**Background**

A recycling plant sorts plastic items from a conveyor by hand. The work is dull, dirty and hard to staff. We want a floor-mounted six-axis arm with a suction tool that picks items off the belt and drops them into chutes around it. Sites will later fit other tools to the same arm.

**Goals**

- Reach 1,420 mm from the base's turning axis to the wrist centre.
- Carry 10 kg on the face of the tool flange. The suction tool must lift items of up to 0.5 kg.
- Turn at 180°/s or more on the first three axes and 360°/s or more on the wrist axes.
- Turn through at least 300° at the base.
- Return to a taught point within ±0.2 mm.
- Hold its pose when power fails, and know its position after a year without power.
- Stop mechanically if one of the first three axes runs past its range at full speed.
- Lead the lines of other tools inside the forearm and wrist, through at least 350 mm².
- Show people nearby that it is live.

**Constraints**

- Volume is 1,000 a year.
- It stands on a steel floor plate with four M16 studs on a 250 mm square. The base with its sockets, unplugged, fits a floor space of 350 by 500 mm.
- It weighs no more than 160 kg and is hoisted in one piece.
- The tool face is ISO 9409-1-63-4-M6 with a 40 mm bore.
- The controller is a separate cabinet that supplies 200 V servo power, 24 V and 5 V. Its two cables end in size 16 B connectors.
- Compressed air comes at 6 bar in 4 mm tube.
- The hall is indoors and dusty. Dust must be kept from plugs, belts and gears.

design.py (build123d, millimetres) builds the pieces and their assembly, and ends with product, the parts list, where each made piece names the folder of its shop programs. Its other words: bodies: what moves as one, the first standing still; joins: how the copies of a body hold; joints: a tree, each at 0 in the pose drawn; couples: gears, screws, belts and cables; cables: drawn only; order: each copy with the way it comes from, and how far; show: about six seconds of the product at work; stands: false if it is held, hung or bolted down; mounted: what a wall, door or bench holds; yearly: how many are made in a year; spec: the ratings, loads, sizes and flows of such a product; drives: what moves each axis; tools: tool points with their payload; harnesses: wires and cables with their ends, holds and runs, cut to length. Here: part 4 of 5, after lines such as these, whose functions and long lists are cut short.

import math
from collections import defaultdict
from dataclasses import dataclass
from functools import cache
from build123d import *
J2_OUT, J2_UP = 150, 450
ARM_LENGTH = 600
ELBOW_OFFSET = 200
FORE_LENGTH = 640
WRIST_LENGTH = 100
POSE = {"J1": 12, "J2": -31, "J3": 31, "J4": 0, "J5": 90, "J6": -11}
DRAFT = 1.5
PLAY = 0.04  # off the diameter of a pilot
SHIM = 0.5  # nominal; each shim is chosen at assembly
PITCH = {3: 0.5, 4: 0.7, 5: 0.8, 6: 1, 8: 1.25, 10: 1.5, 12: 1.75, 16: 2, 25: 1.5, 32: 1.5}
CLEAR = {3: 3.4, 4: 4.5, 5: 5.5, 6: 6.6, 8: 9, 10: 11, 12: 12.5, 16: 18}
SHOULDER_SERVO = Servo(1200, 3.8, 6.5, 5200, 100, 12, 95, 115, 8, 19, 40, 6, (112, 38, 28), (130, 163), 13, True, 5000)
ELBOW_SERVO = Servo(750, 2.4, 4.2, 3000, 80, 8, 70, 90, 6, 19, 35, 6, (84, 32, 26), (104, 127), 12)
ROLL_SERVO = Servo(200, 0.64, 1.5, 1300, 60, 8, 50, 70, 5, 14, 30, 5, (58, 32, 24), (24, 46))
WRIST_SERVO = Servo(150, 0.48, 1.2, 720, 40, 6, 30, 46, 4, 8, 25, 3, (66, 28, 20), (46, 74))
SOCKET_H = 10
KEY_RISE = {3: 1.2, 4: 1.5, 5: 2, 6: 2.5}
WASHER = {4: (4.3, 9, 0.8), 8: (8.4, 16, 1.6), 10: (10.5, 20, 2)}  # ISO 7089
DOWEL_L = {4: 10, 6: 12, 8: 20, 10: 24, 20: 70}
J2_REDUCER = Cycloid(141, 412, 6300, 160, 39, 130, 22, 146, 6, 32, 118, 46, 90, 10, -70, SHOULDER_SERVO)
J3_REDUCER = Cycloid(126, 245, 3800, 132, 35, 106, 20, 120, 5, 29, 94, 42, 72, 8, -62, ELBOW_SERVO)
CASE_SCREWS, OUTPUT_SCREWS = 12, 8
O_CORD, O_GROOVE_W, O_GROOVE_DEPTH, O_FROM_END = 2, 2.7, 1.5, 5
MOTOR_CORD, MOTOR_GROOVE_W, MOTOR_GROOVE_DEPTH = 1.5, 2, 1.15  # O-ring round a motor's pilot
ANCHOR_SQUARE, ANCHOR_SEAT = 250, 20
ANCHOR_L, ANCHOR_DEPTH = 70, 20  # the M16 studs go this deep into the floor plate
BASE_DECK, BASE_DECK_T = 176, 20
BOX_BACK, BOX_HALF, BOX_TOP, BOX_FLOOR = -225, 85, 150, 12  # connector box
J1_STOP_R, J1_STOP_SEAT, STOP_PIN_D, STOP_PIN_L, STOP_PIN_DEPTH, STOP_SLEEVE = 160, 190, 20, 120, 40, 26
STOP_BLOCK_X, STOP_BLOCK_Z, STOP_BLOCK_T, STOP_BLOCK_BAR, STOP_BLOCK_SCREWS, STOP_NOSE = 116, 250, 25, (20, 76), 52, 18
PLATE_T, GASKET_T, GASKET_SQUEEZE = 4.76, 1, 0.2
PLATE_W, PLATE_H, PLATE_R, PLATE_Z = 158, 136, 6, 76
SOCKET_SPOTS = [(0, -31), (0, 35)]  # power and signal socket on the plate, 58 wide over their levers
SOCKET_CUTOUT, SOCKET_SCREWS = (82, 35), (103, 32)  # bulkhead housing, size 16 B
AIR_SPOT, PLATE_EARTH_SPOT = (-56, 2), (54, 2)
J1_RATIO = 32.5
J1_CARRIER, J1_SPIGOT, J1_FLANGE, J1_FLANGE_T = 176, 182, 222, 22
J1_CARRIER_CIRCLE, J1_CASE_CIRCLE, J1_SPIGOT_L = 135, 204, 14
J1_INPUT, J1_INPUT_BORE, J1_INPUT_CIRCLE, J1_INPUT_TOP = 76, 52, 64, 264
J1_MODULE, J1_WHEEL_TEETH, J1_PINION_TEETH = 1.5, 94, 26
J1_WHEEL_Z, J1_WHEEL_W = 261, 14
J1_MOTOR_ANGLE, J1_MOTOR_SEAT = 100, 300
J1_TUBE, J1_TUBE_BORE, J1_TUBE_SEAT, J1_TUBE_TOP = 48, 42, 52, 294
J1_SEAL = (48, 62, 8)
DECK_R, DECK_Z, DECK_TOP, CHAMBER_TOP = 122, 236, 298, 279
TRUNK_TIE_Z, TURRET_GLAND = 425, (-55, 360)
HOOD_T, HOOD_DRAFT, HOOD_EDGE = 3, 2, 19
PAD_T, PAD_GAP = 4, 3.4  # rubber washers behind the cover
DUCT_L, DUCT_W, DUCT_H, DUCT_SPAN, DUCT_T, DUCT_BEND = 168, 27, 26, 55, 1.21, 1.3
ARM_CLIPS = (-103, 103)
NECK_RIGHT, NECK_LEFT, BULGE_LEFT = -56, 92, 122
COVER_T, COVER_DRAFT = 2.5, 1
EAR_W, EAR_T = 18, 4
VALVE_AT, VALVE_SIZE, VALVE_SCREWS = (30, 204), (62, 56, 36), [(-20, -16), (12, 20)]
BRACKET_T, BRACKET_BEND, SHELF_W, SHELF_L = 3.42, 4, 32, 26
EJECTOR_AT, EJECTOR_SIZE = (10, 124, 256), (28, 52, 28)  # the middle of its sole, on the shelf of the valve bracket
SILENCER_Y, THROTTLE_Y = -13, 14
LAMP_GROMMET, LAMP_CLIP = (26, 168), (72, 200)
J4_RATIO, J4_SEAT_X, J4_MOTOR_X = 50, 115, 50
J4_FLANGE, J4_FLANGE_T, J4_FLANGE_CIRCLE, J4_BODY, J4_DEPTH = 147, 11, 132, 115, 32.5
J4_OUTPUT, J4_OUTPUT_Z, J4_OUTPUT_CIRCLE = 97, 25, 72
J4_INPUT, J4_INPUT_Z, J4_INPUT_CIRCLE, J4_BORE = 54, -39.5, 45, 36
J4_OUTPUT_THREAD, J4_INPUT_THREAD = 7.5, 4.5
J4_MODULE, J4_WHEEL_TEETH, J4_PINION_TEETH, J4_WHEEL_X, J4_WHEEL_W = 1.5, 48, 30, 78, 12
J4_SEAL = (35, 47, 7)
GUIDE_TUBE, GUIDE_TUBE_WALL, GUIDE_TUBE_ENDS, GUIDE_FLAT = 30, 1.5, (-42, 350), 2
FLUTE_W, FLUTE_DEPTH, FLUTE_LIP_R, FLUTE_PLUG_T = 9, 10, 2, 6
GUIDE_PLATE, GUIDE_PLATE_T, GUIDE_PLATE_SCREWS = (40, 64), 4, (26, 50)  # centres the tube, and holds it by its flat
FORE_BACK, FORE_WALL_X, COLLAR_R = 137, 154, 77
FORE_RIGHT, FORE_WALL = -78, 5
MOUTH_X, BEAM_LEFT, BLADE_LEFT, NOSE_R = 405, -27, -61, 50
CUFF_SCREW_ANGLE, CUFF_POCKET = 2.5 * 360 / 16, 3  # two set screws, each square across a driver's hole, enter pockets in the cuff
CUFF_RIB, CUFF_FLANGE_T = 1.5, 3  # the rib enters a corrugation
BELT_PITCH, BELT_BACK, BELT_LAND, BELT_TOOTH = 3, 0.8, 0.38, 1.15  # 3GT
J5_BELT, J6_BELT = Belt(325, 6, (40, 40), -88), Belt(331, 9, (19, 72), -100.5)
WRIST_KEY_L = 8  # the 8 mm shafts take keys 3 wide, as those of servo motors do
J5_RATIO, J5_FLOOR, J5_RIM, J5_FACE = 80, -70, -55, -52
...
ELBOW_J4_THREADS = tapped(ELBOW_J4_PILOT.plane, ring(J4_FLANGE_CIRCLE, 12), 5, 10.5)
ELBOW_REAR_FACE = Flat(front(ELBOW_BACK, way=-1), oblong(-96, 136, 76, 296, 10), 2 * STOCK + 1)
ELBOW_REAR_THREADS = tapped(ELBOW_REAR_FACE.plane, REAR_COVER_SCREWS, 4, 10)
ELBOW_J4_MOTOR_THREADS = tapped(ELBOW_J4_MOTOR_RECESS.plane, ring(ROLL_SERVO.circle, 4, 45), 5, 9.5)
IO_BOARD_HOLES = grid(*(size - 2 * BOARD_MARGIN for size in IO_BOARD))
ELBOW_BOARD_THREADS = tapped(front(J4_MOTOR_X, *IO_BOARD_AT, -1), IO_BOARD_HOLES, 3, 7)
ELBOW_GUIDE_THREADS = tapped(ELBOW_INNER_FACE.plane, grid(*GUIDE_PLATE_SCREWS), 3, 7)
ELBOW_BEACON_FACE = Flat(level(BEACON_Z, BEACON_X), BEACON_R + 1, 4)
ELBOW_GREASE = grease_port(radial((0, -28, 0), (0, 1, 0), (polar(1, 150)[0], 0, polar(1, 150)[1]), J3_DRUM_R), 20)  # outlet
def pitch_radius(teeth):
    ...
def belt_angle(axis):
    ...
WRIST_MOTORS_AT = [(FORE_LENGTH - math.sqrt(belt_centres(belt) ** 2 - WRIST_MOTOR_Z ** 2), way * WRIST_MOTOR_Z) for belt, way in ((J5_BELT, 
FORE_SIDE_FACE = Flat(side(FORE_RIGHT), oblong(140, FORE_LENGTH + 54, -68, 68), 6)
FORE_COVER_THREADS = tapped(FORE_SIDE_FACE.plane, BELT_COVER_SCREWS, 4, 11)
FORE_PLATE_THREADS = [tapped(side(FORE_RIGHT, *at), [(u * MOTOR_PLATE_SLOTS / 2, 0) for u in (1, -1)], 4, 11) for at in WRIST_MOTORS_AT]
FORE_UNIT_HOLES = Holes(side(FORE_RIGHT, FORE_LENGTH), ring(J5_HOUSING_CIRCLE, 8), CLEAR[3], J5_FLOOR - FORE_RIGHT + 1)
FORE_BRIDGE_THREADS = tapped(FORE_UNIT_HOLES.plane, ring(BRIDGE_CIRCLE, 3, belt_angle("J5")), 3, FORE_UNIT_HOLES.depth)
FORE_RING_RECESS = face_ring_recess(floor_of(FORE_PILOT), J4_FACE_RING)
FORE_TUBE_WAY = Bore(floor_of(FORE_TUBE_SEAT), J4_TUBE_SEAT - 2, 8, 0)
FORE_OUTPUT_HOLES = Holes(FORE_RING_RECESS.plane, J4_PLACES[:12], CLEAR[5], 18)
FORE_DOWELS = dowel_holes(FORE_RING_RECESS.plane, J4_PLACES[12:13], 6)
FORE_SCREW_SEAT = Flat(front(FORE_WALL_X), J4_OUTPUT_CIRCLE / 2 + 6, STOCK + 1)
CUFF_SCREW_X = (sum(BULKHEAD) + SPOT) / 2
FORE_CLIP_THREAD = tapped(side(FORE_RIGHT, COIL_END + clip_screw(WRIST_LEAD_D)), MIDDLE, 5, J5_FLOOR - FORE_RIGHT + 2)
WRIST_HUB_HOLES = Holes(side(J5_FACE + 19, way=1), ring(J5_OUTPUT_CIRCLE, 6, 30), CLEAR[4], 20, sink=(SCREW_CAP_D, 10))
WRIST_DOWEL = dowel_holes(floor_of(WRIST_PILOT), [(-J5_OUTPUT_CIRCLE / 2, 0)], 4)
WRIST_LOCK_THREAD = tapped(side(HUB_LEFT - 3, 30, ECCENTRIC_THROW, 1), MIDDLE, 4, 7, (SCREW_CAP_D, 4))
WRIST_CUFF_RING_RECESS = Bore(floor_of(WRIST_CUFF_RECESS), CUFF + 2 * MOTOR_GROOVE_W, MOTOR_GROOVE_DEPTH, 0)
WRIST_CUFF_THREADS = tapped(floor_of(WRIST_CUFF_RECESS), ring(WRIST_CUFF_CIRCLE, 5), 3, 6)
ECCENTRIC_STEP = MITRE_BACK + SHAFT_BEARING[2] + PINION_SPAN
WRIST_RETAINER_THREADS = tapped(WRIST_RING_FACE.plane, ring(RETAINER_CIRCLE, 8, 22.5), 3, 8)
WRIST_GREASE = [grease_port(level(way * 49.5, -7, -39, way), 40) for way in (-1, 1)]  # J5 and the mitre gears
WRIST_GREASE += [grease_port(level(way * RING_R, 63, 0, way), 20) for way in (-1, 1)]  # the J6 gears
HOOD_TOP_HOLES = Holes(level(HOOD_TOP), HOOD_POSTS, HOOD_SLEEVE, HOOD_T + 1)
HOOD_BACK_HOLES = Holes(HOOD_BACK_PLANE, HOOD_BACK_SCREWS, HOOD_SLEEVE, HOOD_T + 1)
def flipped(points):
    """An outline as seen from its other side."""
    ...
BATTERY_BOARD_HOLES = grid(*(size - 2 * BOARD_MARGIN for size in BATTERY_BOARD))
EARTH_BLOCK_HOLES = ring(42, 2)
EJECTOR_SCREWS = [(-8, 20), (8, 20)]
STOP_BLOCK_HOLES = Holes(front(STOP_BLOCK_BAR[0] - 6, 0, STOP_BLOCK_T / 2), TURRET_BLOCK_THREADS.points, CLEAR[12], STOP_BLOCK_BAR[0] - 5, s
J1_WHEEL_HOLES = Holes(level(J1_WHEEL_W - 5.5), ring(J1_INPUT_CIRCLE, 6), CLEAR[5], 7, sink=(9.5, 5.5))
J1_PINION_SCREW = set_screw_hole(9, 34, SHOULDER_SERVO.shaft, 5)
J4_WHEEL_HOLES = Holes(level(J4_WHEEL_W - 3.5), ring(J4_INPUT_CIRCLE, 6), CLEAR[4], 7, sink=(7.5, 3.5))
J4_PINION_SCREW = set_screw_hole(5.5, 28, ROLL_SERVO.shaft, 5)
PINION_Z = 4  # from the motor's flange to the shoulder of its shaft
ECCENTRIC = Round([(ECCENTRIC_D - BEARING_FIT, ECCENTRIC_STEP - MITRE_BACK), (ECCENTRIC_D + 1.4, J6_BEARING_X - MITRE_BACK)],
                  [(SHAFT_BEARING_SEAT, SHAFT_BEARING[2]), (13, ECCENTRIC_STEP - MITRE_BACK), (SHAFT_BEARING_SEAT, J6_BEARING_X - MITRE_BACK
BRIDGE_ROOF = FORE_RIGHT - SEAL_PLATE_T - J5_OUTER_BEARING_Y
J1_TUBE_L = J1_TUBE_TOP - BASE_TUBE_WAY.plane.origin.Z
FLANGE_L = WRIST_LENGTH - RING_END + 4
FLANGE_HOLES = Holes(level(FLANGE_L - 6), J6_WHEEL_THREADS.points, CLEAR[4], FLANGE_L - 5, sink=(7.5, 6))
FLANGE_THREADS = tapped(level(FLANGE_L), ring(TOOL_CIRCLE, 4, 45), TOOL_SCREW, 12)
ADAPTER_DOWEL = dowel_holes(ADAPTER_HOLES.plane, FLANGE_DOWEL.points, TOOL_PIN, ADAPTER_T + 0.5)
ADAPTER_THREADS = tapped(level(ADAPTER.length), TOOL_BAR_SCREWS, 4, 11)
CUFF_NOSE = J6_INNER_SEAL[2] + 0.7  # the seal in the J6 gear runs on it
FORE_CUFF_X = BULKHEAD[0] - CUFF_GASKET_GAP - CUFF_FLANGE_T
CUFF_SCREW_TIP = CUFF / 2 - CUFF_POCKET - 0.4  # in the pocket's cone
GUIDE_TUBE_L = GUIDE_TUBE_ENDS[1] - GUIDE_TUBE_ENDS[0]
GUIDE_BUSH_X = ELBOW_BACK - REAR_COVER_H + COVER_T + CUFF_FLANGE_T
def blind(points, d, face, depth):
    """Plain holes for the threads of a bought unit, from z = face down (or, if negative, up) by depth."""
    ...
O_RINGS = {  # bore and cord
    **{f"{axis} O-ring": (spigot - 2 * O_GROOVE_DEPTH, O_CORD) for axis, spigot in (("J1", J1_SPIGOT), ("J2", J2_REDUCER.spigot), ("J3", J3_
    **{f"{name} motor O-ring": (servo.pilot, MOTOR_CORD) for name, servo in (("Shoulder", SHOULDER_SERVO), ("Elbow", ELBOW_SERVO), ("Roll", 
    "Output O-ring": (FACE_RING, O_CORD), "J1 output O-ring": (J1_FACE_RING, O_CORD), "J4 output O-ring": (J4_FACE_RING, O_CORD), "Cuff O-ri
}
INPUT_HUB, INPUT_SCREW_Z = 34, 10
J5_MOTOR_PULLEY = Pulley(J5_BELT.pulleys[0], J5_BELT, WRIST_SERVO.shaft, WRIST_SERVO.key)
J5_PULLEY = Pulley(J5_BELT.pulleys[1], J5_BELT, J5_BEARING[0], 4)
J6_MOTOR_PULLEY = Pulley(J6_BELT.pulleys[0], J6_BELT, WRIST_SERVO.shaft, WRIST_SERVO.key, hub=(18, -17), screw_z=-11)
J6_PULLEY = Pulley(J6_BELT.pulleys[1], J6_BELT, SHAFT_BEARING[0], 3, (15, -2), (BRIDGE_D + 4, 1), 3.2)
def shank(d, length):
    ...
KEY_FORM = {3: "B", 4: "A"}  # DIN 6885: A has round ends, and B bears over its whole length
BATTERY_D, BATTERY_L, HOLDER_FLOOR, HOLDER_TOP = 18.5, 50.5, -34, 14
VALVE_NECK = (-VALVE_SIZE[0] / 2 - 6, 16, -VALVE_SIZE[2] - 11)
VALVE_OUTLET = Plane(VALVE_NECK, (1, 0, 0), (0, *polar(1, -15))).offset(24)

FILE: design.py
def make_valve_outlet():
    """A long swivel elbow that lies behind the valve."""
    x, y, z = VALVE_NECK
    with BuildPart() as outlet:
        add(spun([(0, z - 7), (6, z - 7, 2), (6, -2, 2), (0, -2)], level(0, x, y)))
        add([prism(4, front(x, y, -10), 14), prism(5, VALVE_OUTLET, -24)])
        add([prism(1.5, front(x, y, -10), 14), prism(2.5, level(z - 3, x, y), -z - 4), prism(2, VALVE_OUTLET, -24)], mode=Mode.SUBTRACT)
    return outlet.part


EJECTOR_INLET = level(EJECTOR_SIZE[2] + 36, 0, THROTTLE_Y)
EJECTOR_PORT = Plane((-EJECTOR_SIZE[0] / 2 - 18, THROTTLE_Y, 10), (1, 0, 0), (0, *polar(1, -25))).offset(21)


def make_ejector():
    """Its nozzle and diffuser are drawn as one plain bore"""
    deep, long, high = EJECTOR_SIZE
    with BuildPart() as ejector:
        extruded(centred(deep, long, 4), 0, high)
        chamfer(ejector.edges().group_by(Axis.Z)[-1], 1.5)
        blind([(0, SILENCER_Y), (0, THROTTLE_Y)], 10, high, high - 6)
        add([prism(2, side(THROTTLE_Y, 0, 10), THROTTLE_Y - SILENCER_Y), prism(3, front(0, THROTTLE_Y, 10, -1), deep)], mode=Mode.SUBTRACT)
        blind(EJECTOR_SCREWS, 4, 0, -8)
    return ejector.part


def make_silencer():
    with BuildPart() as silencer:
        add(spun([(3, -7), (5, -7), (5, 0), (10, 0), (10, 18, 4), (0, 18), (0, 14), (3, 14)], level(EJECTOR_SIZE[2], 0, SILENCER_Y)))
    return silencer.part


def make_ejector_throttle():
    """The air comes in at its top, and the knob on its side sets the flow."""
    foot, knob = level(EJECTOR_SIZE[2], 0, THROTTLE_Y), side(THROTTLE_Y, 0, EJECTOR_SIZE[2] + 13, 1)
    with BuildPart() as throttle:
        add(spun([(0, -7), (5, -7), (5, 3), (11, 3), (11, 26, 3), (5.5, 26), (5.5, 36, 1), (0, 36)], foot))
        add(prism(hexagon(17), foot, 3))
        add(spun([(0, 0), (5, 0), (5, 13), (8, 13), (8, 22, 2), (0, 22)], knob))
        add(prism(2, EJECTOR_INLET, -43), mode=Mode.SUBTRACT)
    return throttle.part


def make_ejector_elbow():
    stub = front(-EJECTOR_SIZE[0] / 2, THROTTLE_Y, 10, -1)
    with BuildPart() as elbow:
        add(spun([(0, -6), (3, -6), (3, 0), (6.5, 0), (6.5, 26, 2), (0, 26)], stub))
        add(prism(5.8, EJECTOR_PORT, -21))
        add([prism(3, EJECTOR_PORT, -23), prism(1.5, stub.offset(-6), 24)], mode=Mode.SUBTRACT)
    return elbow.part


HOSE_ELBOW_KNEE = front(15, 0, 13)
HOSE_ELBOW_MOUTH = Plane(HOSE_ELBOW_KNEE.origin, (0, 1, 0), Vector(1, 0, 0).rotate(Axis.Y, HOSE_ELBOW_DIP)).offset(18)


def make_hose_elbow():
    """A swivel elbow and the bend that is plugged into it, in one body"""
    with BuildPart() as elbow:
        extruded(hexagon(10), 0, 4)
        turned([(0, 4), (6.4, 4), (6.4, 20, 3), (0, 20)])
        add([prism(5, HOSE_ELBOW_KNEE, -15), prism(5.5, HOSE_ELBOW_MOUTH, -18)])
        with Locations(HOSE_ELBOW_KNEE):
            Sphere(5.8)
        shank(6, 5)
        add([prism(3, HOSE_ELBOW_MOUTH, -20), prism(2, HOSE_ELBOW_KNEE, -17), prism(1.5, level(-5), 18)], mode=Mode.SUBTRACT)
    return elbow.part


def make_cup_fitting():
    with BuildPart() as fitting:
        extruded(hexagon(12), 0, 5)
        extruded(4, 5, 11)
        shank(6, 6)
        Hole(1.5)
    return fitting.part


CUP_H = 28


def make_suction_cup():
    outside = [(6.5, 5), (6.5, 11), (12, 15), (12, 16), (7.5, 20), (13, CUP_H)]
    with BuildPart() as cup:
        turned(outside + [(12.2, CUP_H), (6, 20), (10.5, 15.5), (4, 11), (4, 5)])
    return cup.part


# ---------------------------------------------------------------- the links' frames

TURRET = Pos(0, 0, ANCHOR_DEPTH) * Rot(0, 0, -90)
BASE = TURRET * Rot(0, 0, -POSE["J1"])
ARM = TURRET * Pos(J2_OUT, 0, J2_UP) * Rot(0, POSE["J2"] - 90, 0)
ELBOW = ARM * Pos(ARM_LENGTH, 0, 0) * Rot(0, POSE["J3"] + 90, 0)
FORE = ELBOW * Pos(0, 0, ELBOW_OFFSET) * Rot(POSE["J4"], 0, 0)
HAND = FORE * Pos(FORE_LENGTH, 0, 0) * Rot(0, POSE["J5"], 0)
TOOL = HAND * Rot(round(POSE["J6"] * J6_WHEEL_TEETH / 360) * 360 / J6_WHEEL_TEETH, 0, 0)  # by whole teeth of its gear

# ---------------------------------------------------------------- places and order of assembly

PLACES, BODIES, JOINS = defaultdict(list), defaultdict(list, base=[]), []


def on(frame, plane):
    return frame * plane.location


def up(place, z, turn=0):
    return place * Pos(0, 0, z) * Rot(0, 0, turn)


def spot(place, *point):
    return [round(v, 3) for v in (place * Pos(*point) if point else place).position]


def heading(place, *way):
    return [round(v, 6) for v in (place * Pos(*(way or (0, 0, 1)))).position - place.position]


def copy(piece, body, place):
    PLACES[piece].append(place)
    BODIES[body].append(f"{piece}-{len(PLACES[piece])}")
    return BODIES[body][-1]


def step(names, place=None, travel=0):
    """They come along the z of place, from above if travel is positive."""
    return {"put": names, "from": heading(place, 0, 0, math.copysign(1, travel)), "travel": abs(travel)} if travel else {"put": names}


def put(piece, body, place, travel=0, join=None):
    name = copy(piece, body, place)
    if join:
        JOINS.append([name, *join])
    return step([name], place, travel)


def each(piece, body, frame, holes, rise=0, travel=30):
    """A copy over every hole of a pattern."""
    places = [up(frame * place, rise) for place in holes.places()]
    return step([copy(piece, body, place) for place in places], places[0], travel)


def screws(d, length, body, frame, holes, grip=0, kind="Cap"):
    return each(f"{kind} screw M{d}x{length}", body, frame, holes, grip, length + 12)


def set_screw(d, length, body, hub, z, tip):
    """Along the hub's x, its tip at that radius."""
    return put(f"Set screw M{d}x{length}", body, on(hub, front(tip + length, 0, z)), 30)


def group(name, steps, place, travel):
    return [{"group": name, "steps": steps}, step([f"@{name}"], place, travel)]


def bearing(name, place, travel, outer, inner, pressed_in=None, pressed_on=None):
    """outer, inner: the bodies of the two rings. The ring that isn't pressed is a push fit."""
    rings = [copy(f"{name} outer ring", outer, place), copy(f"{name} inner ring", inner, place)]
    JOINS.extend([ring_copy, host, "press"] for ring_copy, host in zip(rings, (pressed_in, pressed_on)) if host)
    return step(rings, place, travel)


def dowels(host, body, frame, holes):
    d = round(holes.d)
    return [put(f"Dowel pin {d}x{DOWEL_L[d]}", body, up(frame * place, -holes.depth), holes.depth + 10, (host, "press")) for place in holes.places()]


def shaft_key(width, shaft, body, hub, z):
    return put(f"Parallel key {width}", body, hub * Pos(shaft / 2 + KEY_RISE[width], 0, z)) | {"from": heading(hub, 1, 0, 0), "travel": 8}


def eye_bolt(d, place, turn=0):
    """Its shim is chosen so that the eye comes tight at this angle."""
    return [put(f"Eye shim {d}", "turret", place, 20), put(f"Eye bolt M{d}", "turret", up(place, SHIM, turn), 30)]


def earth_screw(place):
    return [put("Toothed washer", "base", place, 15), put("Earth screw", "base", up(place, TOOTHED_WASHER[2] + LUG_T), 15)]


def saddle(body):
    place = SADDLES[body]
    return [put("Tie saddle", body, place, 15), put("Cap screw M5x8", body, place * Pos(clip_screw(TRUNK_D), 0, CLIP_LEG), 15)]


def clip(bundle, body, place):
    screw = place * Pos(clip_screw(bundle), 0, CLIP_LEG)
    return [put(f"P-clip {bundle}", body, place, 15), put("Cap screw M5x8", body, screw, 15)]


def gland(body, place):
    halves = [put("Harness gland", body, place), put("Harness gland", body, up(place, 0, 180)) | {"from": heading(place, -1, 0, 0), "travel": 20}]
    return group(f"{body} gland", halves, place, 12)


def along(entry, frame, *moves):
    """The step with its way in, given as moves from its place outward."""
    return {"put": entry["put"], "path": [heading(frame, *move) for move in moves]}


MOTORS = {
    "J1": ("Shoulder motor", SHOULDER_SERVO, "turret", on(TURRET, level(J1_MOTOR_SEAT, *J1_MOTOR_AT, -1))),
    "J2": ("Shoulder motor", SHOULDER_SERVO, "turret", up(on(TURRET, side(J2_MOTOR_Y, J2_OUT, J2_UP)), 0, 90)),
    "J3": ("Elbow motor", ELBOW_SERVO, "elbow", up(on(ELBOW, side(J3_MOTOR_Y)), 0, 90)),
    "J4": ("Roll motor", ROLL_SERVO, "elbow", up(on(ELBOW, front(J4_MOTOR_X, J4_CENTRES, ELBOW_OFFSET)), 0, -90)),
    "J5": ("Wrist motor", WRIST_SERVO, "forearm", on(FORE, side(FORE_RIGHT, *WRIST_MOTORS_AT[0]))),
    "J6": ("Wrist motor", WRIST_SERVO, "forearm", on(FORE, side(FORE_RIGHT, *WRIST_MOTORS_AT[1]))),
}
MOTOR_COPIES = {}


def motor(axis, turn=0, travel=0):
    name, servo, body, place = MOTORS[axis]
    MOTOR_COPIES[axis] = [copy(f"{name} {part}", body, place) for part in ("stator", "brake", "encoder")] + [copy(f"{name} rotor", f"{axis} rotor", up(place, 0, turn))]
    return step(MOTOR_COPIES[axis], place, travel)


def geared_motor(axis, gear, screw_z, travel, turn=0):
    """The gear is keyed to the motor's shaft, and the two go in together."""
    name, servo, body, place = MOTORS[axis]
    hub, rotor = up(place, PINION_Z, turn), f"{axis} rotor"
    steps = [motor(axis, turn), put(f"{name} O-ring", body, up(place, MOTOR_GROOVE_DEPTH / 2), 45),
             put(gear, rotor, hub, 45), set_screw(5, 5, rotor, hub, screw_z, servo.shaft / 2 + KEY_RISE[servo.key])]
    return group(f"{axis} drive", steps, place, -travel)


def pulley_on(name, pulley, body, place):
    return [put(name, body, place, 25), set_screw(3, 4, body, place, pulley.screw_z, pulley.bore / 2 + KEY_RISE[pulley.key])]


def belted_motor(axis, pulley, threads):
    name, servo, body, place = MOTORS[axis]
    turn = belt_angle(axis) + 180 / pulley.teeth * (pulley.teeth % 2 == 0)
    flange = Holes(level(0, way=-1), ring(servo.circle, 4, 45), CLEAR[4], servo.flange_t)
    steps = [put("Motor plate", body, place), motor(axis, turn, -30), screws(4, 10, body, place, flange, servo.flange_t),
             *pulley_on(f"{axis} motor pulley", pulley, f"{axis} rotor", up(place, FORE_RIGHT - pulley.belt.y, turn))]
    return [*group(f"{axis} drive", steps, place, 125),
            each("Washer M4", body, FORE, threads, PLATE_T), screws(4, 12, body, FORE, threads, PLATE_T + WASHER[4][2])]


def cycloid(axis, unit, case_body, output_body, frame, threads, length):
    place = on(frame, threads.plane)
    steps = [step([copy(f"{axis} reducer case", case_body, place), copy(f"{axis} reducer output", output_body, up(place, 0, OUTPUT_TURN[axis]))]),
             put(f"{axis} O-ring", case_body, up(place, O_FROM_END - unit.spigot_l), -12)]
    return [*group(f"{axis} reducer", steps, place, 30), screws(unit.case_screw, length, case_body, frame, threads, unit.grip)]


def face_ring(body, frame, recess, name="Output O-ring"):
    return put(name, body, up(on(frame, recess.plane), -recess.depth / 2), 70)


def grease_plug(body, place):
    return put("Set screw M6x6", body, up(place, -1), 20)


def grease(body, frame, fill, vent):
    return [put("Grease nipple", body, up(frame * fill, 1), 20), grease_plug(body, frame * vent)]


OUTPUT_TURN = {"J2": 90 - POSE["J2"], "J3": 90 + POSE["J3"]}
J1_UNIT = on(TURRET, level(DECK_Z))
J1_WHEEL_AT = up(TURRET, J1_WHEEL_Z, J1_MOTOR_ANGLE)
J4_UNIT = on(ELBOW, ELBOW_J4_PILOT.plane)
J4_WHEEL_AT = on(ELBOW, front(J4_WHEEL_X, 0, ELBOW_OFFSET, -1))
J5_UNIT = on(FORE, side(0, FORE_LENGTH, way=1))
J5_INPUT = up(J5_UNIT, 0, -belt_angle("J5"))
CROSS = up(on(HAND, side(-J6_CENTRES)), 0, 1.5 * 360 / MITRE_TEETH)  # both mitre gears have their apex here
PINION = on(HAND, front(0, -J6_CENTRES))
MITRE_KEY_Z, MITRE_SCREW_TIP = MITRE_BACK - SHIM - WRIST_KEY_L / 2, SHAFT_BEARING[0] / 2 + KEY_RISE[3]
J6_AXIS, TOOL_AXIS = on(HAND, front(0)), on(TOOL, front(0))
FLANGE_AT = up(TOOL_AXIS, WRIST_LENGTH - FLANGE_L)
STEM_AXIS = TOOL_AXIS * Pos(TOOL_REACH, 0)
HOSE_ELBOW_AT = up(on(STEM_AXIS, level(STEM_TOP, way=-1)), 0, -HOSE_ELBOW_TURN)
PLATE = up(on(BASE, front(BOX_BACK - GASKET_T + GASKET_SQUEEZE, 0, PLATE_Z, -1)), 0, 180)
SOCKETS = {use: PLATE * Pos(*at, PLATE_T) for use, at in zip(("Power", "Signal"), SOCKET_SPOTS)}
AIR_INLET = PLATE * Pos(*AIR_SPOT, PLATE_T)
TRAY_TOP = up(BASE, BOX_FLOOR + TRAY_T)
BATTERY_HOLDER = BASE * BASE_BATTERY_THREAD.places()[0]
EARTH_BLOCK = TRAY_TOP * Pos(*EARTH_BLOCK_AT)
EARTH_SEATS = [up(BASE * Pos(*BATTERY_AT), BOX_FLOOR, 90), up(on(PLATE, level(0, *PLATE_EARTH_SPOT, -1)), 0, 180)]  # each lead leaves along x
BATTERY_BOARD_SEAT = TRAY_TOP * Pos(*BATTERY_BOARD_AT)
VALVE_BOARD_SEAT = on(ELBOW, ELBOW_BOARD_THREADS.plane)
VALVE = on(ELBOW, side(BULGE_LEFT + BRACKET_T, *VALVE_AT))
EJECTOR = ELBOW * Pos(*EJECTOR_AT)
BEACON = on(ELBOW, ELBOW_BEACON_FACE.plane)
GLANDS = [TURRET * TURRET_GLAND_THREAD.places()[0], ELBOW * ELBOW_GLAND_THREAD.places()[0]]
CUFFS = [on(HAND, front(J6_GEAR_X - 1 + CUFF_NOSE, way=-1)), on(FORE, front(FORE_CUFF_X))]
GUIDE = on(ELBOW, front(0, 0, ELBOW_OFFSET))
SADDLES = {"base": up(TRAY_TOP * Pos(BASE_TIE_X, 0), 0, 90), "turret": on(TURRET, side(-TRUNK_H, 0, TRUNK_TIE_Z, 1)),
           "elbow": up(on(ELBOW, ELBOW_SADDLE_THREAD.plane), 0, -90)}
CLIPS = {
    "arm low": up(on(ARM, DUCT_PLANE) * Pos(ARM_CLIPS[0], 0), 0, 90),
    "arm high": up(on(ARM, DUCT_PLANE) * Pos(ARM_CLIPS[1], 0), 0, 90),
    "lamp": on(ELBOW, side(BULGE_LEFT, *LAMP_CLIP, 1)),
    "coil": on(FORE, side(FORE_RIGHT - CLIP_LEG, COIL_END, 0, 1)),  # its loop hangs in through the window
}


def pattern(points):
    return Holes(level(0), points, 0, 0)


def board(name, body, seat, holes, thick=BOARD_T, screw_l=6):
    return [each("Board standoff", body, seat, pattern(holes), travel=15), put(name, body, up(seat, BOARD_POST), 15),
            screws(3, screw_l, body, seat, pattern(holes), BOARD_POST + thick)]

def base_steps():
    tray = [put("Harness tray", "base", up(BASE, BOX_FLOOR)), *saddle("base"),
            put("Earth block", "base", EARTH_BLOCK, 15), screws(4, 10, "base", EARTH_BLOCK, pattern(EARTH_BLOCK_HOLES), 4),
            *board("Battery board", "base", BATTERY_BOARD_SEAT, BATTERY_BOARD_HOLES)]
    pin = on(BASE, BASE_STOP_HOLE.plane)
    return [
        put("Base", "base", BASE),
        face_ring("base", BASE, BASE_RING_RECESS, "J1 output O-ring"),
        put("J1 grease nipple", "base", on(BASE, BASE_GREASE_INLET.plane), 20),
        *dowels("Base-1", "base", BASE, BASE_CARRIER_DOWEL),
        put("J1 cable tube", "base", up(BASE, J1_TUBE_TOP - J1_TUBE_L), 110, ("Base-1", "press")),
        put("Stop pin", "base", up(pin, -STOP_PIN_DEPTH), 50),
        set_screw(8, 16, "base", up(pin, 0, 180), -STOP_PIN_DEPTH / 2, (STOP_PIN_D - PLAY) / 2),
        put("J1 buffer", "base", pin, 90, ("Stop pin-1", "press")),
        put("Rating plate", "base", on(BASE, RATING_PLATE_SEAT), 10, ("Base-1", "glue")),
        {"group": "tray", "steps": tray},
        along(step(["@tray"]), BASE, (0, 0, 25), (-170, 0, 0)),
        screws(5, 16, "base", TRAY_TOP, pattern(TRAY_SCREWS)),
        *earth_screw(EARTH_SEATS[0]),
        *[put("Blanking plug", "base", BASE * place, 20, ("Base-1", "press")) for place in BASE_DRIVER_HOLES.places()],
        put("Battery holder", "base", BATTERY_HOLDER, 45),
        put("Encoder battery", "base", up(BATTERY_HOLDER, HOLDER_FLOOR), 55),
        put("Battery cap", "base", BATTERY_HOLDER, 20),
    ]


def shoulder_steps():
    unit = [step([copy("J1 reducer case", "turret", J1_UNIT), copy("J1 reducer carrier", "base", up(BASE, DECK_Z)), copy("J1 reducer input", "J1 input", up(J1_UNIT, 0, J1_MOTOR_ANGLE))]),
            put("J1 O-ring", "turret", up(J1_UNIT, J1_SPIGOT_L - O_FROM_END), 25),
            put("J1 centre gear", "J1 input", J1_WHEEL_AT, 20),
            screws(5, 16, "J1 input", J1_WHEEL_AT, J1_WHEEL_HOLES)]
    turret = [put("Turret", "turret", TURRET),
              put("J1 lip seal", "turret", on(TURRET, TURRET_TUBE_WAY.plane), 60, ("Turret-1", "press")),
              *group("J1 reducer", unit, TURRET, -50),
              screws(8, 35, "turret", TURRET, TURRET_CASE_THREADS, J1_FLANGE_T)]
    arm = [put("Lower arm", "lower arm", ARM), *[face_ring("lower arm", ARM, recess) for recess in ARM_RING_RECESSES],
           *[pin for holes in ARM_DOWELS for pin in dowels("Lower arm-1", "lower arm", ARM, holes)]]
    return [
        *group("turret", turret, TURRET, 130),
        screws(10, 40, "base", BASE, BASE_CARRIER_HOLES),
        each("Anchor stud", "base", BASE, BASE_ANCHOR_HOLES, ANCHOR_L - ANCHOR_DEPTH - ANCHOR_SEAT, 70),
        each("Anchor washer", "base", BASE, BASE_ANCHOR_HOLES, travel=70),
        each("Anchor nut", "base", BASE, BASE_ANCHOR_HOLES, 3, 70),
        *saddle("turret"),
        put("Stop block", "turret", TURRET * Pos(STOP_BLOCK_X, 0, STOP_BLOCK_Z - STOP_BLOCK_T / 2)) | {"from": heading(TURRET, 1, 0, 0), "travel": 30},
        screws(12, 30, "turret", TURRET, TURRET_BLOCK_THREADS, STOP_BLOCK_HOLES.plane.origin.X),
        *[put("J2 buffer", "turret", on(TURRET, thread.plane), 20) for thread in TURRET_STOP_THREADS],
        *geared_motor("J1", "J1 pinion", J1_PINION_SCREW.plane.origin.Z, 50, 180 - J1_MOTOR_ANGLE + 180 / J1_PINION_TEETH),
        screws(8, 25, "turret", TURRET, TURRET_J1_THREADS, SHOULDER_SERVO.flange_t),
        *cycloid("J2", J2_REDUCER, "turret", "lower arm", TURRET, TURRET_J2_THREADS, 45),
        *group("lower arm", arm, on(ARM, side(0)), 60),
        each("Washer M10", "lower arm", ARM, ARM_HOLES[0]),
        screws(10, 40, "lower arm", ARM, ARM_HOLES[0], WASHER[10][2]),
        *geared_motor("J2", "J2 reducer input gear", INPUT_SCREW_Z, 140),
        screws(8, 25, "turret", TURRET, TURRET_MOTOR_THREADS, SHOULDER_SERVO.flange_t),
        *[put("Grease nipple", "lower arm", on(ARM, inlet.plane), 20) for inlet in ARM_GREASE_INLETS],
        *[grease_plug("turret", on(TURRET, outlet.plane)) for outlet in TURRET_GREASE],
        *eye_bolt(8, on(TURRET, TURRET_EYE_THREAD.plane), 75),
        *[entry for place in TURRET_HOIST_THREADS.places() for entry in eye_bolt(12, TURRET * place)],
    ]


def elbow_steps():
    pin = dowels("Elbow housing-1", "elbow", ELBOW, ELBOW_STOP_HOLE)[0]
    housing = [put("Elbow housing", "elbow", ELBOW), pin, put("J3 buffer", "elbow", ELBOW * ELBOW_STOP_HOLE.places()[0], 45, (pin["put"][0], "press")),
               *cycloid("J3", J3_REDUCER, "elbow", "lower arm", ELBOW, ELBOW_J3_THREADS, 40)]
    unit = [step([copy("J4 reducer housing", "elbow", J4_UNIT), copy("J4 reducer output", "forearm", on(FORE, front(J4_SEAT_X))), copy("J4 reducer input", "J4 input", J4_UNIT)]),
            put("J4 O-ring", "elbow", up(J4_UNIT, -O_FROM_END), -40),
            put("J4 wheel", "J4 input", J4_WHEEL_AT, 20),
            screws(4, 10, "J4 input", J4_WHEEL_AT, J4_WHEEL_HOLES)]
    return [
        *group("elbow", housing, on(ELBOW, side(0)), -30),
        each("Washer M8", "lower arm", ARM, ARM_HOLES[1]),
        screws(8, 35, "lower arm", ARM, ARM_HOLES[1], WASHER[8][2]),
        *geared_motor("J3", "J3 reducer input gear", INPUT_SCREW_Z, 200),
        screws(6, 20, "elbow", ELBOW, ELBOW_MOTOR_THREADS, ELBOW_SERVO.flange_t),
        along(put("Socket boot", "elbow", ELBOW * Pos(0, NECK_LEFT, ELBOW_SERVO.flange / 2)), ELBOW, (0, 0, SOCKET_H + 2), (0, 70, 0)),
        put("J4 lip seal", "elbow", on(ELBOW, front(J4_MOTOR_X, 0, ELBOW_OFFSET)), -70, ("Elbow housing-1", "press")),
        *group("J4 reducer", unit, J4_UNIT, 80),
        screws(5, 20, "elbow", ELBOW, ELBOW_J4_THREADS, J4_FLANGE_T),
        *geared_motor("J4", "J4 pinion", J4_PINION_SCREW.plane.origin.Z, 100, 270 + 180 / J4_PINION_TEETH),
        screws(5, 16, "elbow", ELBOW, ELBOW_J4_MOTOR_THREADS, ROLL_SERVO.flange_t),
        *board("Valve board", "elbow", VALVE_BOARD_SEAT, IO_BOARD_HOLES),
        *board("Guide plate", "elbow", on(ELBOW, ELBOW_GUIDE_THREADS.plane), ELBOW_GUIDE_THREADS.points, GUIDE_PLATE_T, 8),
        *saddle("elbow"),
        grease_plug("elbow", on(ELBOW, ELBOW_GREASE.plane)), *grease("elbow", ELBOW, *ELBOW_J4_GREASE.places()),
    ]


def wrist_steps():
    width = SHAFT_BEARING[2]
    mitre, ports = up(PINION, 0, 180), [port.places()[0] for port in WRIST_GREASE]
    pinion = [put("Eccentric sleeve", "wrist", up(PINION, MITRE_BACK)),
              bearing("Bearing 688", up(PINION, ECCENTRIC_STEP), 20, "wrist", "J6 pinion", "Eccentric sleeve-1"),
              put("J6 pinion shaft", "J6 pinion", up(PINION, MITRE_TOE), 65),
              put("Inner spacer", "J6 pinion", up(PINION, MITRE_BACK + width), -50),
              bearing("Bearing 688", up(PINION, MITRE_BACK), -20, "wrist", "J6 pinion", "Eccentric sleeve-1"),
              put("Shaft shim", "J6 pinion", up(PINION, MITRE_BACK - SHIM), -15),
              shaft_key(3, SHAFT_BEARING[0], "J6 pinion", mitre, MITRE_KEY_Z)]
    spindle = [put("J6 hollow gear", "flange", up(TOOL_AXIS, J6_GEAR_X)),
               bearing("J6 bearing", up(J6_AXIS, J6_BEARING_X), 20, "wrist", "flange"),
               put("J6 inner seal", "flange", up(TOOL_AXIS, J6_GEAR_X + J6_INNER_SEAL[2]) * Rot(180, 0, 0), 15, ("J6 hollow gear-1", "press"))]
    return [
        put("Wrist body", "wrist", HAND),
        *dowels("Wrist body-1", "wrist", HAND, WRIST_DOWEL),
        face_ring("wrist", HAND, WRIST_CUFF_RING_RECESS, "Cuff O-ring"),
        put("Wrist cuff", "wrist", CUFFS[0], -50),
        screws(3, 8, "wrist", HAND, WRIST_CUFF_THREADS, CUFF_FLANGE_T, "Countersunk"),
        put("Mitre gear", "J6 pinion", mitre) | {"from": heading(HAND, 0, -1, 0), "travel": 30},
        *group("J6 pinion", pinion, PINION, 80),
        set_screw(3, 4, "J6 pinion", mitre, MITRE_SCREW_Z, MITRE_SCREW_TIP),
        *group("J6 spindle", spindle, J6_AXIS, 30),
        set_screw(4, 4, "wrist", PINION * Pos(0, ECCENTRIC_THROW), WRIST_LOCK_THREAD.plane.origin.X, ECCENTRIC.outer[0][0] / 2),
        put("Bearing retainer", "wrist", up(J6_AXIS, RING_END - RETAINER_PILOT_L), 20),
        screws(3, 12, "wrist", HAND, WRIST_RETAINER_THREADS, BEARING_NIP + RETAINER_T),
        put("J6 lip seal", "wrist", on(HAND, front(RING_END + RETAINER_T, way=-1)), -15, ("Bearing retainer-1", "press")),
        put("Tool flange", "flange", FLANGE_AT, 25),
        screws(4, 25, "flange", FLANGE_AT, FLANGE_HOLES),
        *grease("wrist", HAND, *ports[:2]), *[grease_plug("wrist", HAND * port) for port in ports[2:]],
    ]


def forearm_steps():
    casting = [put("Forearm", "forearm", FORE), face_ring("forearm", FORE, FORE_RING_RECESS, "J4 output O-ring"), *dowels("Forearm-1", "forearm", FORE, FORE_DOWELS),
               put("J4 cable tube", "forearm", on(FORE, FORE_TUBE_WAY.plane), 20, ("Forearm-1", "press"))]
    unit = [step([copy("J5 reducer housing", "forearm", J5_UNIT), copy("J5 reducer output", "wrist", on(HAND, side(0, way=1))), copy("J5 reducer input", "J5 input", J5_INPUT)]),
            put("Cross shaft seal", "J5 input", up(J5_UNIT, J5_FLOOR), 25, ("J5 reducer input-1", "press")),
            put("Bearing carrier", "wrist", on(HAND, side(J5_FACE + CARRIER_COLLAR_T)), -20),
            bearing("Bearing 688", up(J5_UNIT, J5_OUTER_BEARING_Y - SHAFT_BEARING[2]), -12, "J5 input", "cross shaft", "J5 reducer input-1"),
            bearing("Bearing 6804", up(J5_UNIT, J5_FLOOR - J5_BEARING[2]), -35, "forearm", "J5 input", pressed_on="J5 reducer input-1")]
    shaft = [put("Cross shaft", "cross shaft", up(CROSS, MITRE_TOE)),
             bearing("Bearing 688", up(CROSS, MITRE_BACK), 55, "wrist", "cross shaft", pressed_on="Cross shaft-1"),
             put("Shaft shim", "cross shaft", up(CROSS, MITRE_BACK - SHIM), -15),
             shaft_key(3, SHAFT_BEARING[0], "cross shaft", CROSS, MITRE_KEY_Z), put("Mitre gear", "cross shaft", CROSS, -15),
             set_screw(3, 4, "cross shaft", CROSS, MITRE_SCREW_Z, MITRE_SCREW_TIP)]
    cuff = [put("Forearm cuff", "forearm", CUFFS[1]), put("Cuff gasket", "forearm", up(CUFFS[1], CUFF_FLANGE_T), 45)]
    holes = [place.position for place in WRIST_HUB_HOLES.places() + WRIST_LOCK_THREAD.places()]
    caps = [on(HAND, side(HUB_LEFT - abs(at.Z) * math.tan(math.radians(DRAFT)), at.X, at.Z, 1)) for at in holes]
    return [
        *group("forearm", casting, J4_UNIT, 110),
        each("Cap screw M5x20", "forearm", on(FORE, FORE_SCREW_SEAT.plane), pattern(FORE_OUTPUT_HOLES.points), travel=MOUTH_X - FORE_WALL_X - 20),
        {"group": "cuff", "steps": cuff},
        along(step(["@cuff"]), FORE, (-52, 0, 0), (0, -130, 0)),
        *[set_screw(6, 40, "forearm", up(on(FORE, front(0)), 0, way * CUFF_SCREW_ANGLE), CUFF_SCREW_X, CUFF_SCREW_TIP) | {"travel": 50} for way in (1, -1)],
        *group("J5 reducer", unit, J5_UNIT, 55),
        screws(3, 16, "forearm", FORE, FORE_UNIT_HOLES),
        *group("cross shaft", shaft, J5_UNIT, 65),
        *group("wrist", wrist_steps(), J5_UNIT, 30),
        screws(4, 25, "wrist", HAND, WRIST_HUB_HOLES),
        *[put("Screw cap", "wrist", place, 15, ("Wrist body-1", "press")) for place in caps],
    ]


def belt_steps():
    side_face = up(on(FORE, FORE_UNIT_HOLES.plane), 0, belt_angle("J5"))
    foot, j5, j6 = up(side_face, SEAL_PLATE_T), up(side_face, FORE_RIGHT - J5_BELT.y), up(CROSS, -J6_BELT.y - J6_CENTRES)
    plate = [put("Seal plate", "forearm", up(side_face, -SEAL_PLATE_PILOT)), put("J5 lip seal", "forearm", up(J5_UNIT, FORE_RIGHT - SEAL_PLATE_T - 0.5), -10, ("Seal plate-1", "press"))]
    bridge = [put("Bearing bridge", "forearm", foot), bearing("Bearing 6804", up(foot, BRIDGE_ROOF), -20, "forearm", "J5 input", "Bearing bridge-1")]
    belts = [put(f"{axis} belt", "forearm", up(MOTORS[axis][3], FORE_RIGHT - belt.y, belt_angle(axis))) | {"in_place": "wound"} for axis, belt in (("J5", J5_BELT), ("J6", J6_BELT))]
    tube = [put("Guide tube", "elbow", up(GUIDE, GUIDE_TUBE_ENDS[0])),
            *[put("Flute plug", "elbow", up(GUIDE, x), travel, ("Guide tube-1", "glue")) for x, travel in ((GUIDE_TUBE_ENDS[0], -15), (GUIDE_TUBE_ENDS[1] - FLUTE_PLUG_T, 15))]]
    return [
        *belted_motor("J5", J5_MOTOR_PULLEY, FORE_PLATE_THREADS[0]),
        *belted_motor("J6", J6_MOTOR_PULLEY, FORE_PLATE_THREADS[1]),
        # The wrist harness goes through the empty J4 tube with its plugs first, and the guide tube follows with the harness in its flute.
        # The front flute plug is set through the window, just before the tube enters the drum.
        along(put("Coil drum", "elbow", up(GUIDE, COIL_CHEEK_X)), FORE, (-10, 0, 0), (0, -135, 0)),
        *group("guide tube", tube, GUIDE, -GUIDE_TUBE_L),
        set_screw(4, 8, "elbow", up(GUIDE, 0, 180), COIL_SCREW_X, GUIDE_TUBE / 2 - GUIDE_TUBE_WALL),
        put(f"P-clip {WRIST_LEAD_D}", "forearm", CLIPS["coil"], -20),
        screws(5, 10, "forearm", FORE, FORE_CLIP_THREAD, CLIP_LEG, "Button"),
        *group("seal plate", plate, side_face, 35),
        shaft_key(J5_PULLEY.key, J5_PULLEY.bore, "J5 input", j5, 0), *pulley_on("J5 pulley", J5_PULLEY, "J5 input", j5), belts[0],
        *group("bridge", bridge, side_face, 30),
        screws(3, 16, "forearm", FORE, FORE_BRIDGE_THREADS, SEAL_PLATE_T + BRIDGE_FOOT_T),
        put("Shaft shim", "cross shaft", up(j6, J6_PULLEY.hub[1] - SHIM), 15),
        shaft_key(J6_PULLEY.key, J6_PULLEY.bore, "cross shaft", j6, J6_PULLEY.hub[1] + WRIST_KEY_L / 2) | {"from": heading(j6), "travel": 12},
        *pulley_on("J6 pulley", J6_PULLEY, "cross shaft", j6), belts[1],
    ]


def fitting_steps():
    bracket = [put("Valve bracket", "elbow", VALVE),
               step([copy(part, "elbow", EJECTOR) for part in ("Ejector", "Ejector silencer", "Ejector throttle", "Ejector elbow")], EJECTOR, 20),
               screws(4, 10, "elbow", on(EJECTOR, level(0, way=-1)), pattern(flipped(EJECTOR_SCREWS)), BRACKET_T)]
    plate = [put("Connector plate", "base", PLATE), put("Air inlet", "base", AIR_INLET, 25), *earth_screw(EARTH_SEATS[1])]
    for use, place in SOCKETS.items():
        plate += [step([copy(f"{use} socket {part}", "base", place) for part in ("housing", "insert")], place, 25), screws(4, 8, "base", place, pattern(grid(*SOCKET_SCREWS)), 4)]
    return [
        *gland("turret", GLANDS[0]), *gland("elbow", GLANDS[1]),
        *clip(ARM_SLEEVE_D, "lower arm", CLIPS["arm low"]), *clip(ARM_SLEEVE_D, "lower arm", CLIPS["arm high"]),
        put("Grommet", "elbow", ELBOW * ELBOW_GROMMET_HOLE.places()[0], 15, ("Elbow housing-1", "press")),
        *clip(LAMP_CABLE_D, "elbow", CLIPS["lamp"]),
        *group("ejector", bracket, VALVE, -30),
        step([copy("Solenoid valve", "elbow", VALVE), copy("Valve outlet", "elbow", VALVE)], VALVE, -40),
        screws(4, 40, "elbow", ELBOW, ELBOW_VALVE_THREADS, BRACKET_T + 30),
        step([copy(f"Beacon {part}", "elbow", BEACON) for part in ("base", "lamp", "dome")], BEACON, 20),
        put("Plate gasket", "base", up(PLATE, GASKET_SQUEEZE / 2 - GASKET_T), 20),
        *group("connector plate", plate, PLATE, 45),
        screws(5, 12, "base", BASE, BASE_PLATE_THREADS, GASKET_T - GASKET_SQUEEZE + PLATE_T),
    ]


def gasketed(name, body, place):
    """The gasket is slipped over the cover's screw wells."""
    return [put(name, body, place), put(f"{name} gasket", body, place, -10)]

def cover_steps():
    hood = [put("Shoulder cover", "turret", TURRET)]
    hood += [put("Cover sleeve", "turret", up(TURRET * place, -HOOD_T), 12, ("Shoulder cover-1", "press")) for place in HOOD_TOP_HOLES.places() + HOOD_BACK_HOLES.places()]
    belt_face, plug_face, rear_face = on(FORE, FORE_SIDE_FACE.plane), on(ELBOW, ELBOW_PLUG_FACE.plane), on(ELBOW, ELBOW_REAR_FACE.plane)
    rear = [*gasketed("Rear cover", "elbow", rear_face),
            put("Guide bush", "elbow", on(ELBOW, front(GUIDE_BUSH_X, 0, ELBOW_OFFSET, -1)), -25, ("Rear cover-1", "press"))]
    return [
        put("Cable cover", "lower arm", up(on(ARM, DUCT_PLANE), 0, 90), 30),
        screws(4, 8, "lower arm", ARM, ARM_DUCT_THREADS, DUCT_T, "Button"),
        *group("belt cover", gasketed("Belt cover", "forearm", belt_face), belt_face, 35),
        screws(4, 10, "forearm", FORE, FORE_COVER_THREADS, COVER_T),
        put("Motor guard", "elbow", on(ELBOW, ELBOW_MOTOR_FACE.plane), 160),
        screws(4, 12, "elbow", ELBOW, ELBOW_GUARD_THREADS, EAR_T),
        *group("plug cover", gasketed("Plug cover", "elbow", plug_face), plug_face, 70),
        screws(4, 10, "elbow", ELBOW, ELBOW_PLUG_THREADS, COVER_T),
        *group("rear cover", rear, rear_face, 60),
        screws(4, 10, "elbow", ELBOW, ELBOW_REAR_THREADS, COVER_T),
        each("Cover standoff", "turret", TURRET, TURRET_POST_THREADS),
        each("Rubber washer", "turret", TURRET, TURRET_HOOD_THREADS, -0.5 - (PAD_T - PAD_GAP) / 2),
        *group("shoulder cover", hood, TURRET, 260),
        screws(6, 12, "turret", TURRET, HOOD_TOP_HOLES, kind="Button"),
        screws(6, 16, "turret", TURRET, HOOD_BACK_HOLES, kind="Button"),
    ]


def tool_steps():
    adapter, plate, stem_end = up(TOOL_AXIS, WRIST_LENGTH - ADAPTER_SPIGOT_L), WRIST_LENGTH + TOOL_DROP, up(STEM_AXIS, STEM_TOP + STEM_L)
    bar = [put("Suction stem", "flange", up(STEM_AXIS, STEM_TOP)),
           put("Stem nut", "flange", up(STEM_AXIS, plate + TOOL_T), -40),
           put("Tool plate", "flange", up(TOOL_AXIS, plate), -35),
           put("Stem nut", "flange", up(STEM_AXIS, plate - 6), -30),
           put("Hose elbow", "flange", HOSE_ELBOW_AT, 15),
           step([copy("Cup fitting", "flange", stem_end), copy("Suction cup", "flange", stem_end)], stem_end, 15)]
    return [
        *group("adapter", [put("Tool adapter", "flange", adapter), *dowels("Tool adapter-1", "flange", adapter, ADAPTER_DOWEL)], adapter, 20),
        screws(TOOL_SCREW, 12, "flange", FLANGE_AT, FLANGE_THREADS, ADAPTER_T),
        *group("tool", bar, adapter, 40),
        screws(4, 16, "flange", adapter, ADAPTER_THREADS, TOOL_T),
    ]


# Screws go in with threadlocker, the faces of the wrist's gear rooms get liquid sealant, and all gear rooms are filled with grease
ORDER = base_steps() + shoulder_steps() + elbow_steps() + forearm_steps() + belt_steps() + fitting_steps() + cover_steps() + tool_steps()

# ---------------------------------------------------------------- list of pieces

WHITE, WHITE_PLASTIC, BLACK = "#e6eaea paint", "#e6eaea plastic", "#222428 paint"
GEAR_STEEL = "case-hardening steel 16MnCr5"


def made(material, finish, *names):
    return {name: {"folder": name.lower().replace(" ", "_"), "material": material, "finish": finish} for name in names}


def bought(name, material, finish, grams, threads=(), **more):
    return {"bought": name, "material": material, "finish": finish, "grams": grams, **({"threads": threads} if threads else {}), **more}


def male(d, length, pitch=None):
    return [{"male": True, "d": d, "pitch": pitch or PITCH[d], "from": [0, 0, 0], "to": [0, 0, -length]}]


def female(points, d, face, depth):
    return [{"male": False, "d": d, "pitch": PITCH[d], "from": [*point, face], "to": [*point, face - depth]} for point in points]


def across(d, z, inner, outer):
    return [{"male": False, "d": d, "pitch": PITCH[d], "from": [outer, 0, z], "to": [inner, 0, z]}]


def motor_pieces(name, servo):
    unit = f"AC servo motor {servo.watts} W, 200 V, {servo.torque} N m, top speed {servo.rpm} rpm, flange {servo.flange}, with keyed shaft, shaft seal, 24 V brake and 17 bit absolute encoder"
    unit += ", angled M23 and M12 sockets, IP67" * servo.sealed
    parts = (("stator", "steel", "black paint", 0.55), ("brake", "steel", "black paint", 0.18), ("encoder", "PBT", "black plastic", 0.05), ("rotor", "steel", "bright steel", 0.22))
    return {f"{name} {part}": bought(unit, material, finish, round(share * servo.grams)) for part, material, finish, share in parts}


def cycloid_pieces(axis, unit):
    name = f"cycloidal reducer {unit.case}, {unit.ratio} to 1, {unit.torque} N m, with main bearings, output seal and input gear"
    return {f"{axis} reducer case": bought(name, "alloy steel", "blackened steel", round(0.4 * unit.grams)),
            f"{axis} reducer output": bought(name, "alloy steel", "blackened steel", round(0.6 * unit.grams),
                                             female(ring(unit.output_circle, OUTPUT_SCREWS), unit.output_screw, unit.output_z, 22)),
            f"{axis} reducer input gear": bought(name, "alloy steel", "bright steel", 260, across(5, INPUT_SCREW_Z, 12, INPUT_HUB / 2))}


def pulley_piece(pulley, grams, material="aluminium 7075", finish="aluminium"):
    rim = pulley.hub[0] / 2 if pulley.screw_z < 0 else pitch_radius(pulley.teeth)
    name = f"timing pulley 3GT, {pulley.teeth} teeth, {pulley.belt.width} mm belt, bore {pulley.bore} with keyway"
    return bought(name, material, finish, grams, across(3, pulley.screw_z, pulley.bore / 2 + KEY_RISE[pulley.key], rim))


J1_UNIT_NAME = f"hollow cycloidal reducer {J1_FLANGE}, {J1_RATIO} to 1, 490 N m, with main bearings and output seal"
J4_UNIT_NAME = f"strain wave reducer, hollow size 32 with O-ring groove, output pilot and crossed roller bearing, {J4_RATIO} to 1, 76 N m"
J5_UNIT_NAME = f"flat strain wave reducer, hollow size 20 with crossed roller bearing, output seal and keyed input, {J5_RATIO} to 1, 24 N m"
J6_BEARING_NAME = "crossed roller bearing 60 x 90 x 13, split outer ring, 24.3 kN"
POWER_SOCKET_NAME = "heavy-duty bulkhead connector size 16 B with leading earth, 400 V, coded: three modules of 3 x 40 A and 4 x 10 A, one of 12 x 10 A"
SIGNAL_SOCKET_NAME = "heavy-duty bulkhead connector size 16 B with leading earth, 250 V, coded: four modules of 12 x 10 A"
LIP_SEALS = {"J1 lip seal": (J1_SEAL, 12), "J4 lip seal": (J4_SEAL, 7), "J5 lip seal": (J5_SEAL, 2), "J6 lip seal": (J6_SEAL, 7),
             "J6 inner seal": (J6_INNER_SEAL, 4), "Cross shaft seal": (CROSS_SEAL, 1)}
BEACON_NAME = "LED beacon 24 V 2 W with lead"
HOLDER_NAME = "panel-mount holder M25 x 1.5 for one 18505 cell, with screw cap and lead"
VALVE_NAME = "enclosed 3/2 solenoid air valve 24 V 2 W, rear ported, with swivel outlet"
EJECTOR_NAME = "vacuum ejector, nozzle 0.7, with silencer, feed throttle and push-in elbow"
CUP_NAME = "bellows suction cup 26 mm, M6 male"
STANDARDS = {"Cap screw": "ISO4762", "Button screw": "ISO7380", "Countersunk screw": "ISO10642", "Set screw": "ISO4026", "Washer": "ISO7089", "Dowel pin": "ISO2338"}

PIECES = {
    **made("cast iron", BLACK, "Base"),
    **made("cast iron", WHITE, "Turret"),
    **made("aluminium A356", WHITE, "Lower arm", "Elbow housing", "Forearm", "Wrist body"),
    **made("ABS", WHITE_PLASTIC, "Shoulder cover", "Belt cover", "Motor guard", "Plug cover", "Rear cover"),
    **made("steel DC01", BLACK, "Connector plate", "Valve bracket"),
    **made("steel DC01", WHITE, "Cable cover"),
    **made("steel DC01", "zinc steel", "Motor plate"),
    **made("rubber NBR", "black rubber", "Plate gasket", "Socket boot", "Flute plug"),
    **made("foam", "black rubber", "Cuff gasket"),  # closed cells
    **made("foam", "#d9dddd rubber", "Belt cover gasket", "Plug cover gasket", "Rear cover gasket"),  # closed cells
    **made(GEAR_STEEL, "bright steel", "J1 centre gear", "J1 pinion", "J4 wheel", "J4 pinion", "J6 hollow gear", "J6 pinion shaft"),
    **made("steel C45", "bright steel", "Cross shaft", "Eccentric sleeve", "Inner spacer", "Bearing carrier", "J1 cable tube", "J4 cable tube"),
    **made("steel C45", "blackened steel", "Tool flange", "Wrist cuff"),
    **made("alloy steel 42CrMo4", "blackened steel", "Stop pin", "Stop block"),
    **made("aluminium 7075-T6", "black anodised aluminium", "Bearing retainer"),
    **made("aluminium 6061-T6", "black anodised aluminium", "Forearm cuff"),
    **made("PC-ABS V0", "black plastic", "Guide tube"),
    **made("acetal (POM)", WHITE_PLASTIC, "Guide bush", "Guide plate", "Coil drum"),
    **made("aluminium 6061-T6", "aluminium", "Harness tray", "Tool adapter", "Tool plate", "Seal plate", "Bearing bridge"),
    **made("aluminium 7075-T6", "aluminium", "Suction stem"),
    **made("FR4", "green plastic", "Battery board", "Valve board"),
    **motor_pieces("Shoulder motor", SHOULDER_SERVO), **motor_pieces("Elbow motor", ELBOW_SERVO),
    **motor_pieces("Roll motor", ROLL_SERVO), **motor_pieces("Wrist motor", WRIST_SERVO),
    "J1 reducer case": bought(J1_UNIT_NAME, "alloy steel", "blackened steel", 5200),
    "J1 reducer carrier": bought(J1_UNIT_NAME, "alloy steel", "grey steel", 8700, female(BASE_CARRIER_HOLES.points, 10, BASE_DECK - DECK_Z, -24)),
    "J1 reducer input": bought(J1_UNIT_NAME, "alloy steel", "bright steel", 700, female(J1_WHEEL_HOLES.points, 5, J1_INPUT_TOP - DECK_Z, 13)),
    **cycloid_pieces("J2", J2_REDUCER), **cycloid_pieces("J3", J3_REDUCER),
    "J4 reducer housing": bought(J4_UNIT_NAME, "alloy steel", "grey steel", 3060),
    "J4 reducer output": bought(J4_UNIT_NAME, "bearing steel", "bright steel", 900, female(FORE_OUTPUT_HOLES.points, 5, J4_OUTPUT_Z, J4_OUTPUT_THREAD)),
    "J4 reducer input": bought(J4_UNIT_NAME, "alloy steel", "bright steel", 400, female(J4_WHEEL_HOLES.points, 4, J4_INPUT_Z, -J4_INPUT_THREAD)),
    "J5 reducer housing": bought(J5_UNIT_NAME, "alloy steel", "grey steel", 340, female(FORE_UNIT_HOLES.points, 3, J5_FLOOR, -10)),
    "J5 reducer output": bought(J5_UNIT_NAME, "bearing steel", "bright steel", 130, female(WRIST_HUB_HOLES.points, 4, J5_FACE, 8)),
    "J5 reducer input": bought(J5_UNIT_NAME, "alloy steel", "bright steel", 100),
    "J6 bearing outer ring": bought(J6_BEARING_NAME, "bearing steel", "ground steel", 173),
    "J6 bearing inner ring": bought(J6_BEARING_NAME, "bearing steel", "ground steel", 127),
    **{f"Bearing {size} {ring_name} ring": {"bought": f"BEARING {size}"} for size in (688, 6804) for ring_name in ("outer", "inner")},
    **{name: {"bought": f"ORING {bore:g}x{cord:g}"} for name, (bore, cord) in O_RINGS.items()},
    **{name: bought("rotary shaft seal {} x {} x {}, NBR".format(*size), "rubber NBR", "black rubber", grams) for name, (size, grams) in LIP_SEALS.items()},
    "Mitre gear": bought(f"case-hardened and lapped mitre gear, module {MITRE_MODULE}, {MITRE_TEETH} teeth, bore 8 with keyway", "alloy steel", "bright steel", 22,
                         across(3, MITRE_SCREW_Z, MITRE_SCREW_TIP, MITRE_HUB / 2)),
    **{f"Parallel key {width}": bought(f"parallel key DIN6885 {KEY_FORM[width]} {width} x {width} x {WRIST_KEY_L}", "steel C45", "bright steel", grams) for width, grams in ((3, 0.5), (4, 0.9))},
    "Shaft shim": bought("bearing shim ring 8 x 10, in steps of 0.02", "steel", "bright steel", 0.1),
    "J5 motor pulley": pulley_piece(J5_MOTOR_PULLEY, 26), "J5 pulley": pulley_piece(J5_PULLEY, 19),
    "J6 motor pulley": pulley_piece(J6_MOTOR_PULLEY, 12), "J6 pulley": pulley_piece(J6_PULLEY, 198, "steel C45", "blackened steel"),
    **{f"{axis} belt": bought(f"timing belt 3GT, {belt.width} wide, endless, {belt.teeth * BELT_PITCH} long", "rubber", "black rubber", grams, flexible=True)
       for axis, belt, grams in (("J5", J5_BELT, 13), ("J6", J6_BELT, 20))},
    **{f"P-clip {d}": bought(f"rubber-lined steel P-clip for {d} mm, M5", "zinc steel", "zinc steel", 4 + d // 3) for d in (ARM_SLEEVE_D, WRIST_LEAD_D, LAMP_CABLE_D)},
    "Tie saddle": bought("screw-on cable tie saddle, M5", "PA6", "black plastic", 1),
    "Harness gland": bought(f"half of a divisible sealed fitting M{GLAND_THREAD} x 1.5 for a {ARM_SLEEVE_D} mm cable", "PA6", "black plastic", 10, male(GLAND_THREAD, 8)),
    "Grommet": bought("ribbed push-in rubber grommet 9 x 4", "rubber", "black rubber", 1),
    "Blanking plug": bought("barbed rubber blanking plug for a 10 mm hole, 12 mm wall", "rubber", "black rubber", 2),
    **{f"{use} socket {part}": bought(name, *look) for use, name in (("Power", POWER_SOCKET_NAME), ("Signal", SIGNAL_SOCKET_NAME))
       for part, look in (("housing", ("aluminium", "grey paint", 120)), ("insert", ("PC", "light grey plastic", 110)))},
    "Earth block": bought("push-in earth distribution block, 10 x 2.5 mm2, with flanges", "PA6", "green plastic", 22),
    "Toothed washer": bought("toothed lock washer DIN 6798 A 5.3", "spring steel", "zinc steel", 0.3),
    "Air inlet": bought("bulkhead push-in fitting M12 x 1, 4 mm tube", "brass", "nickel", 24, male(12, 16, 1)),
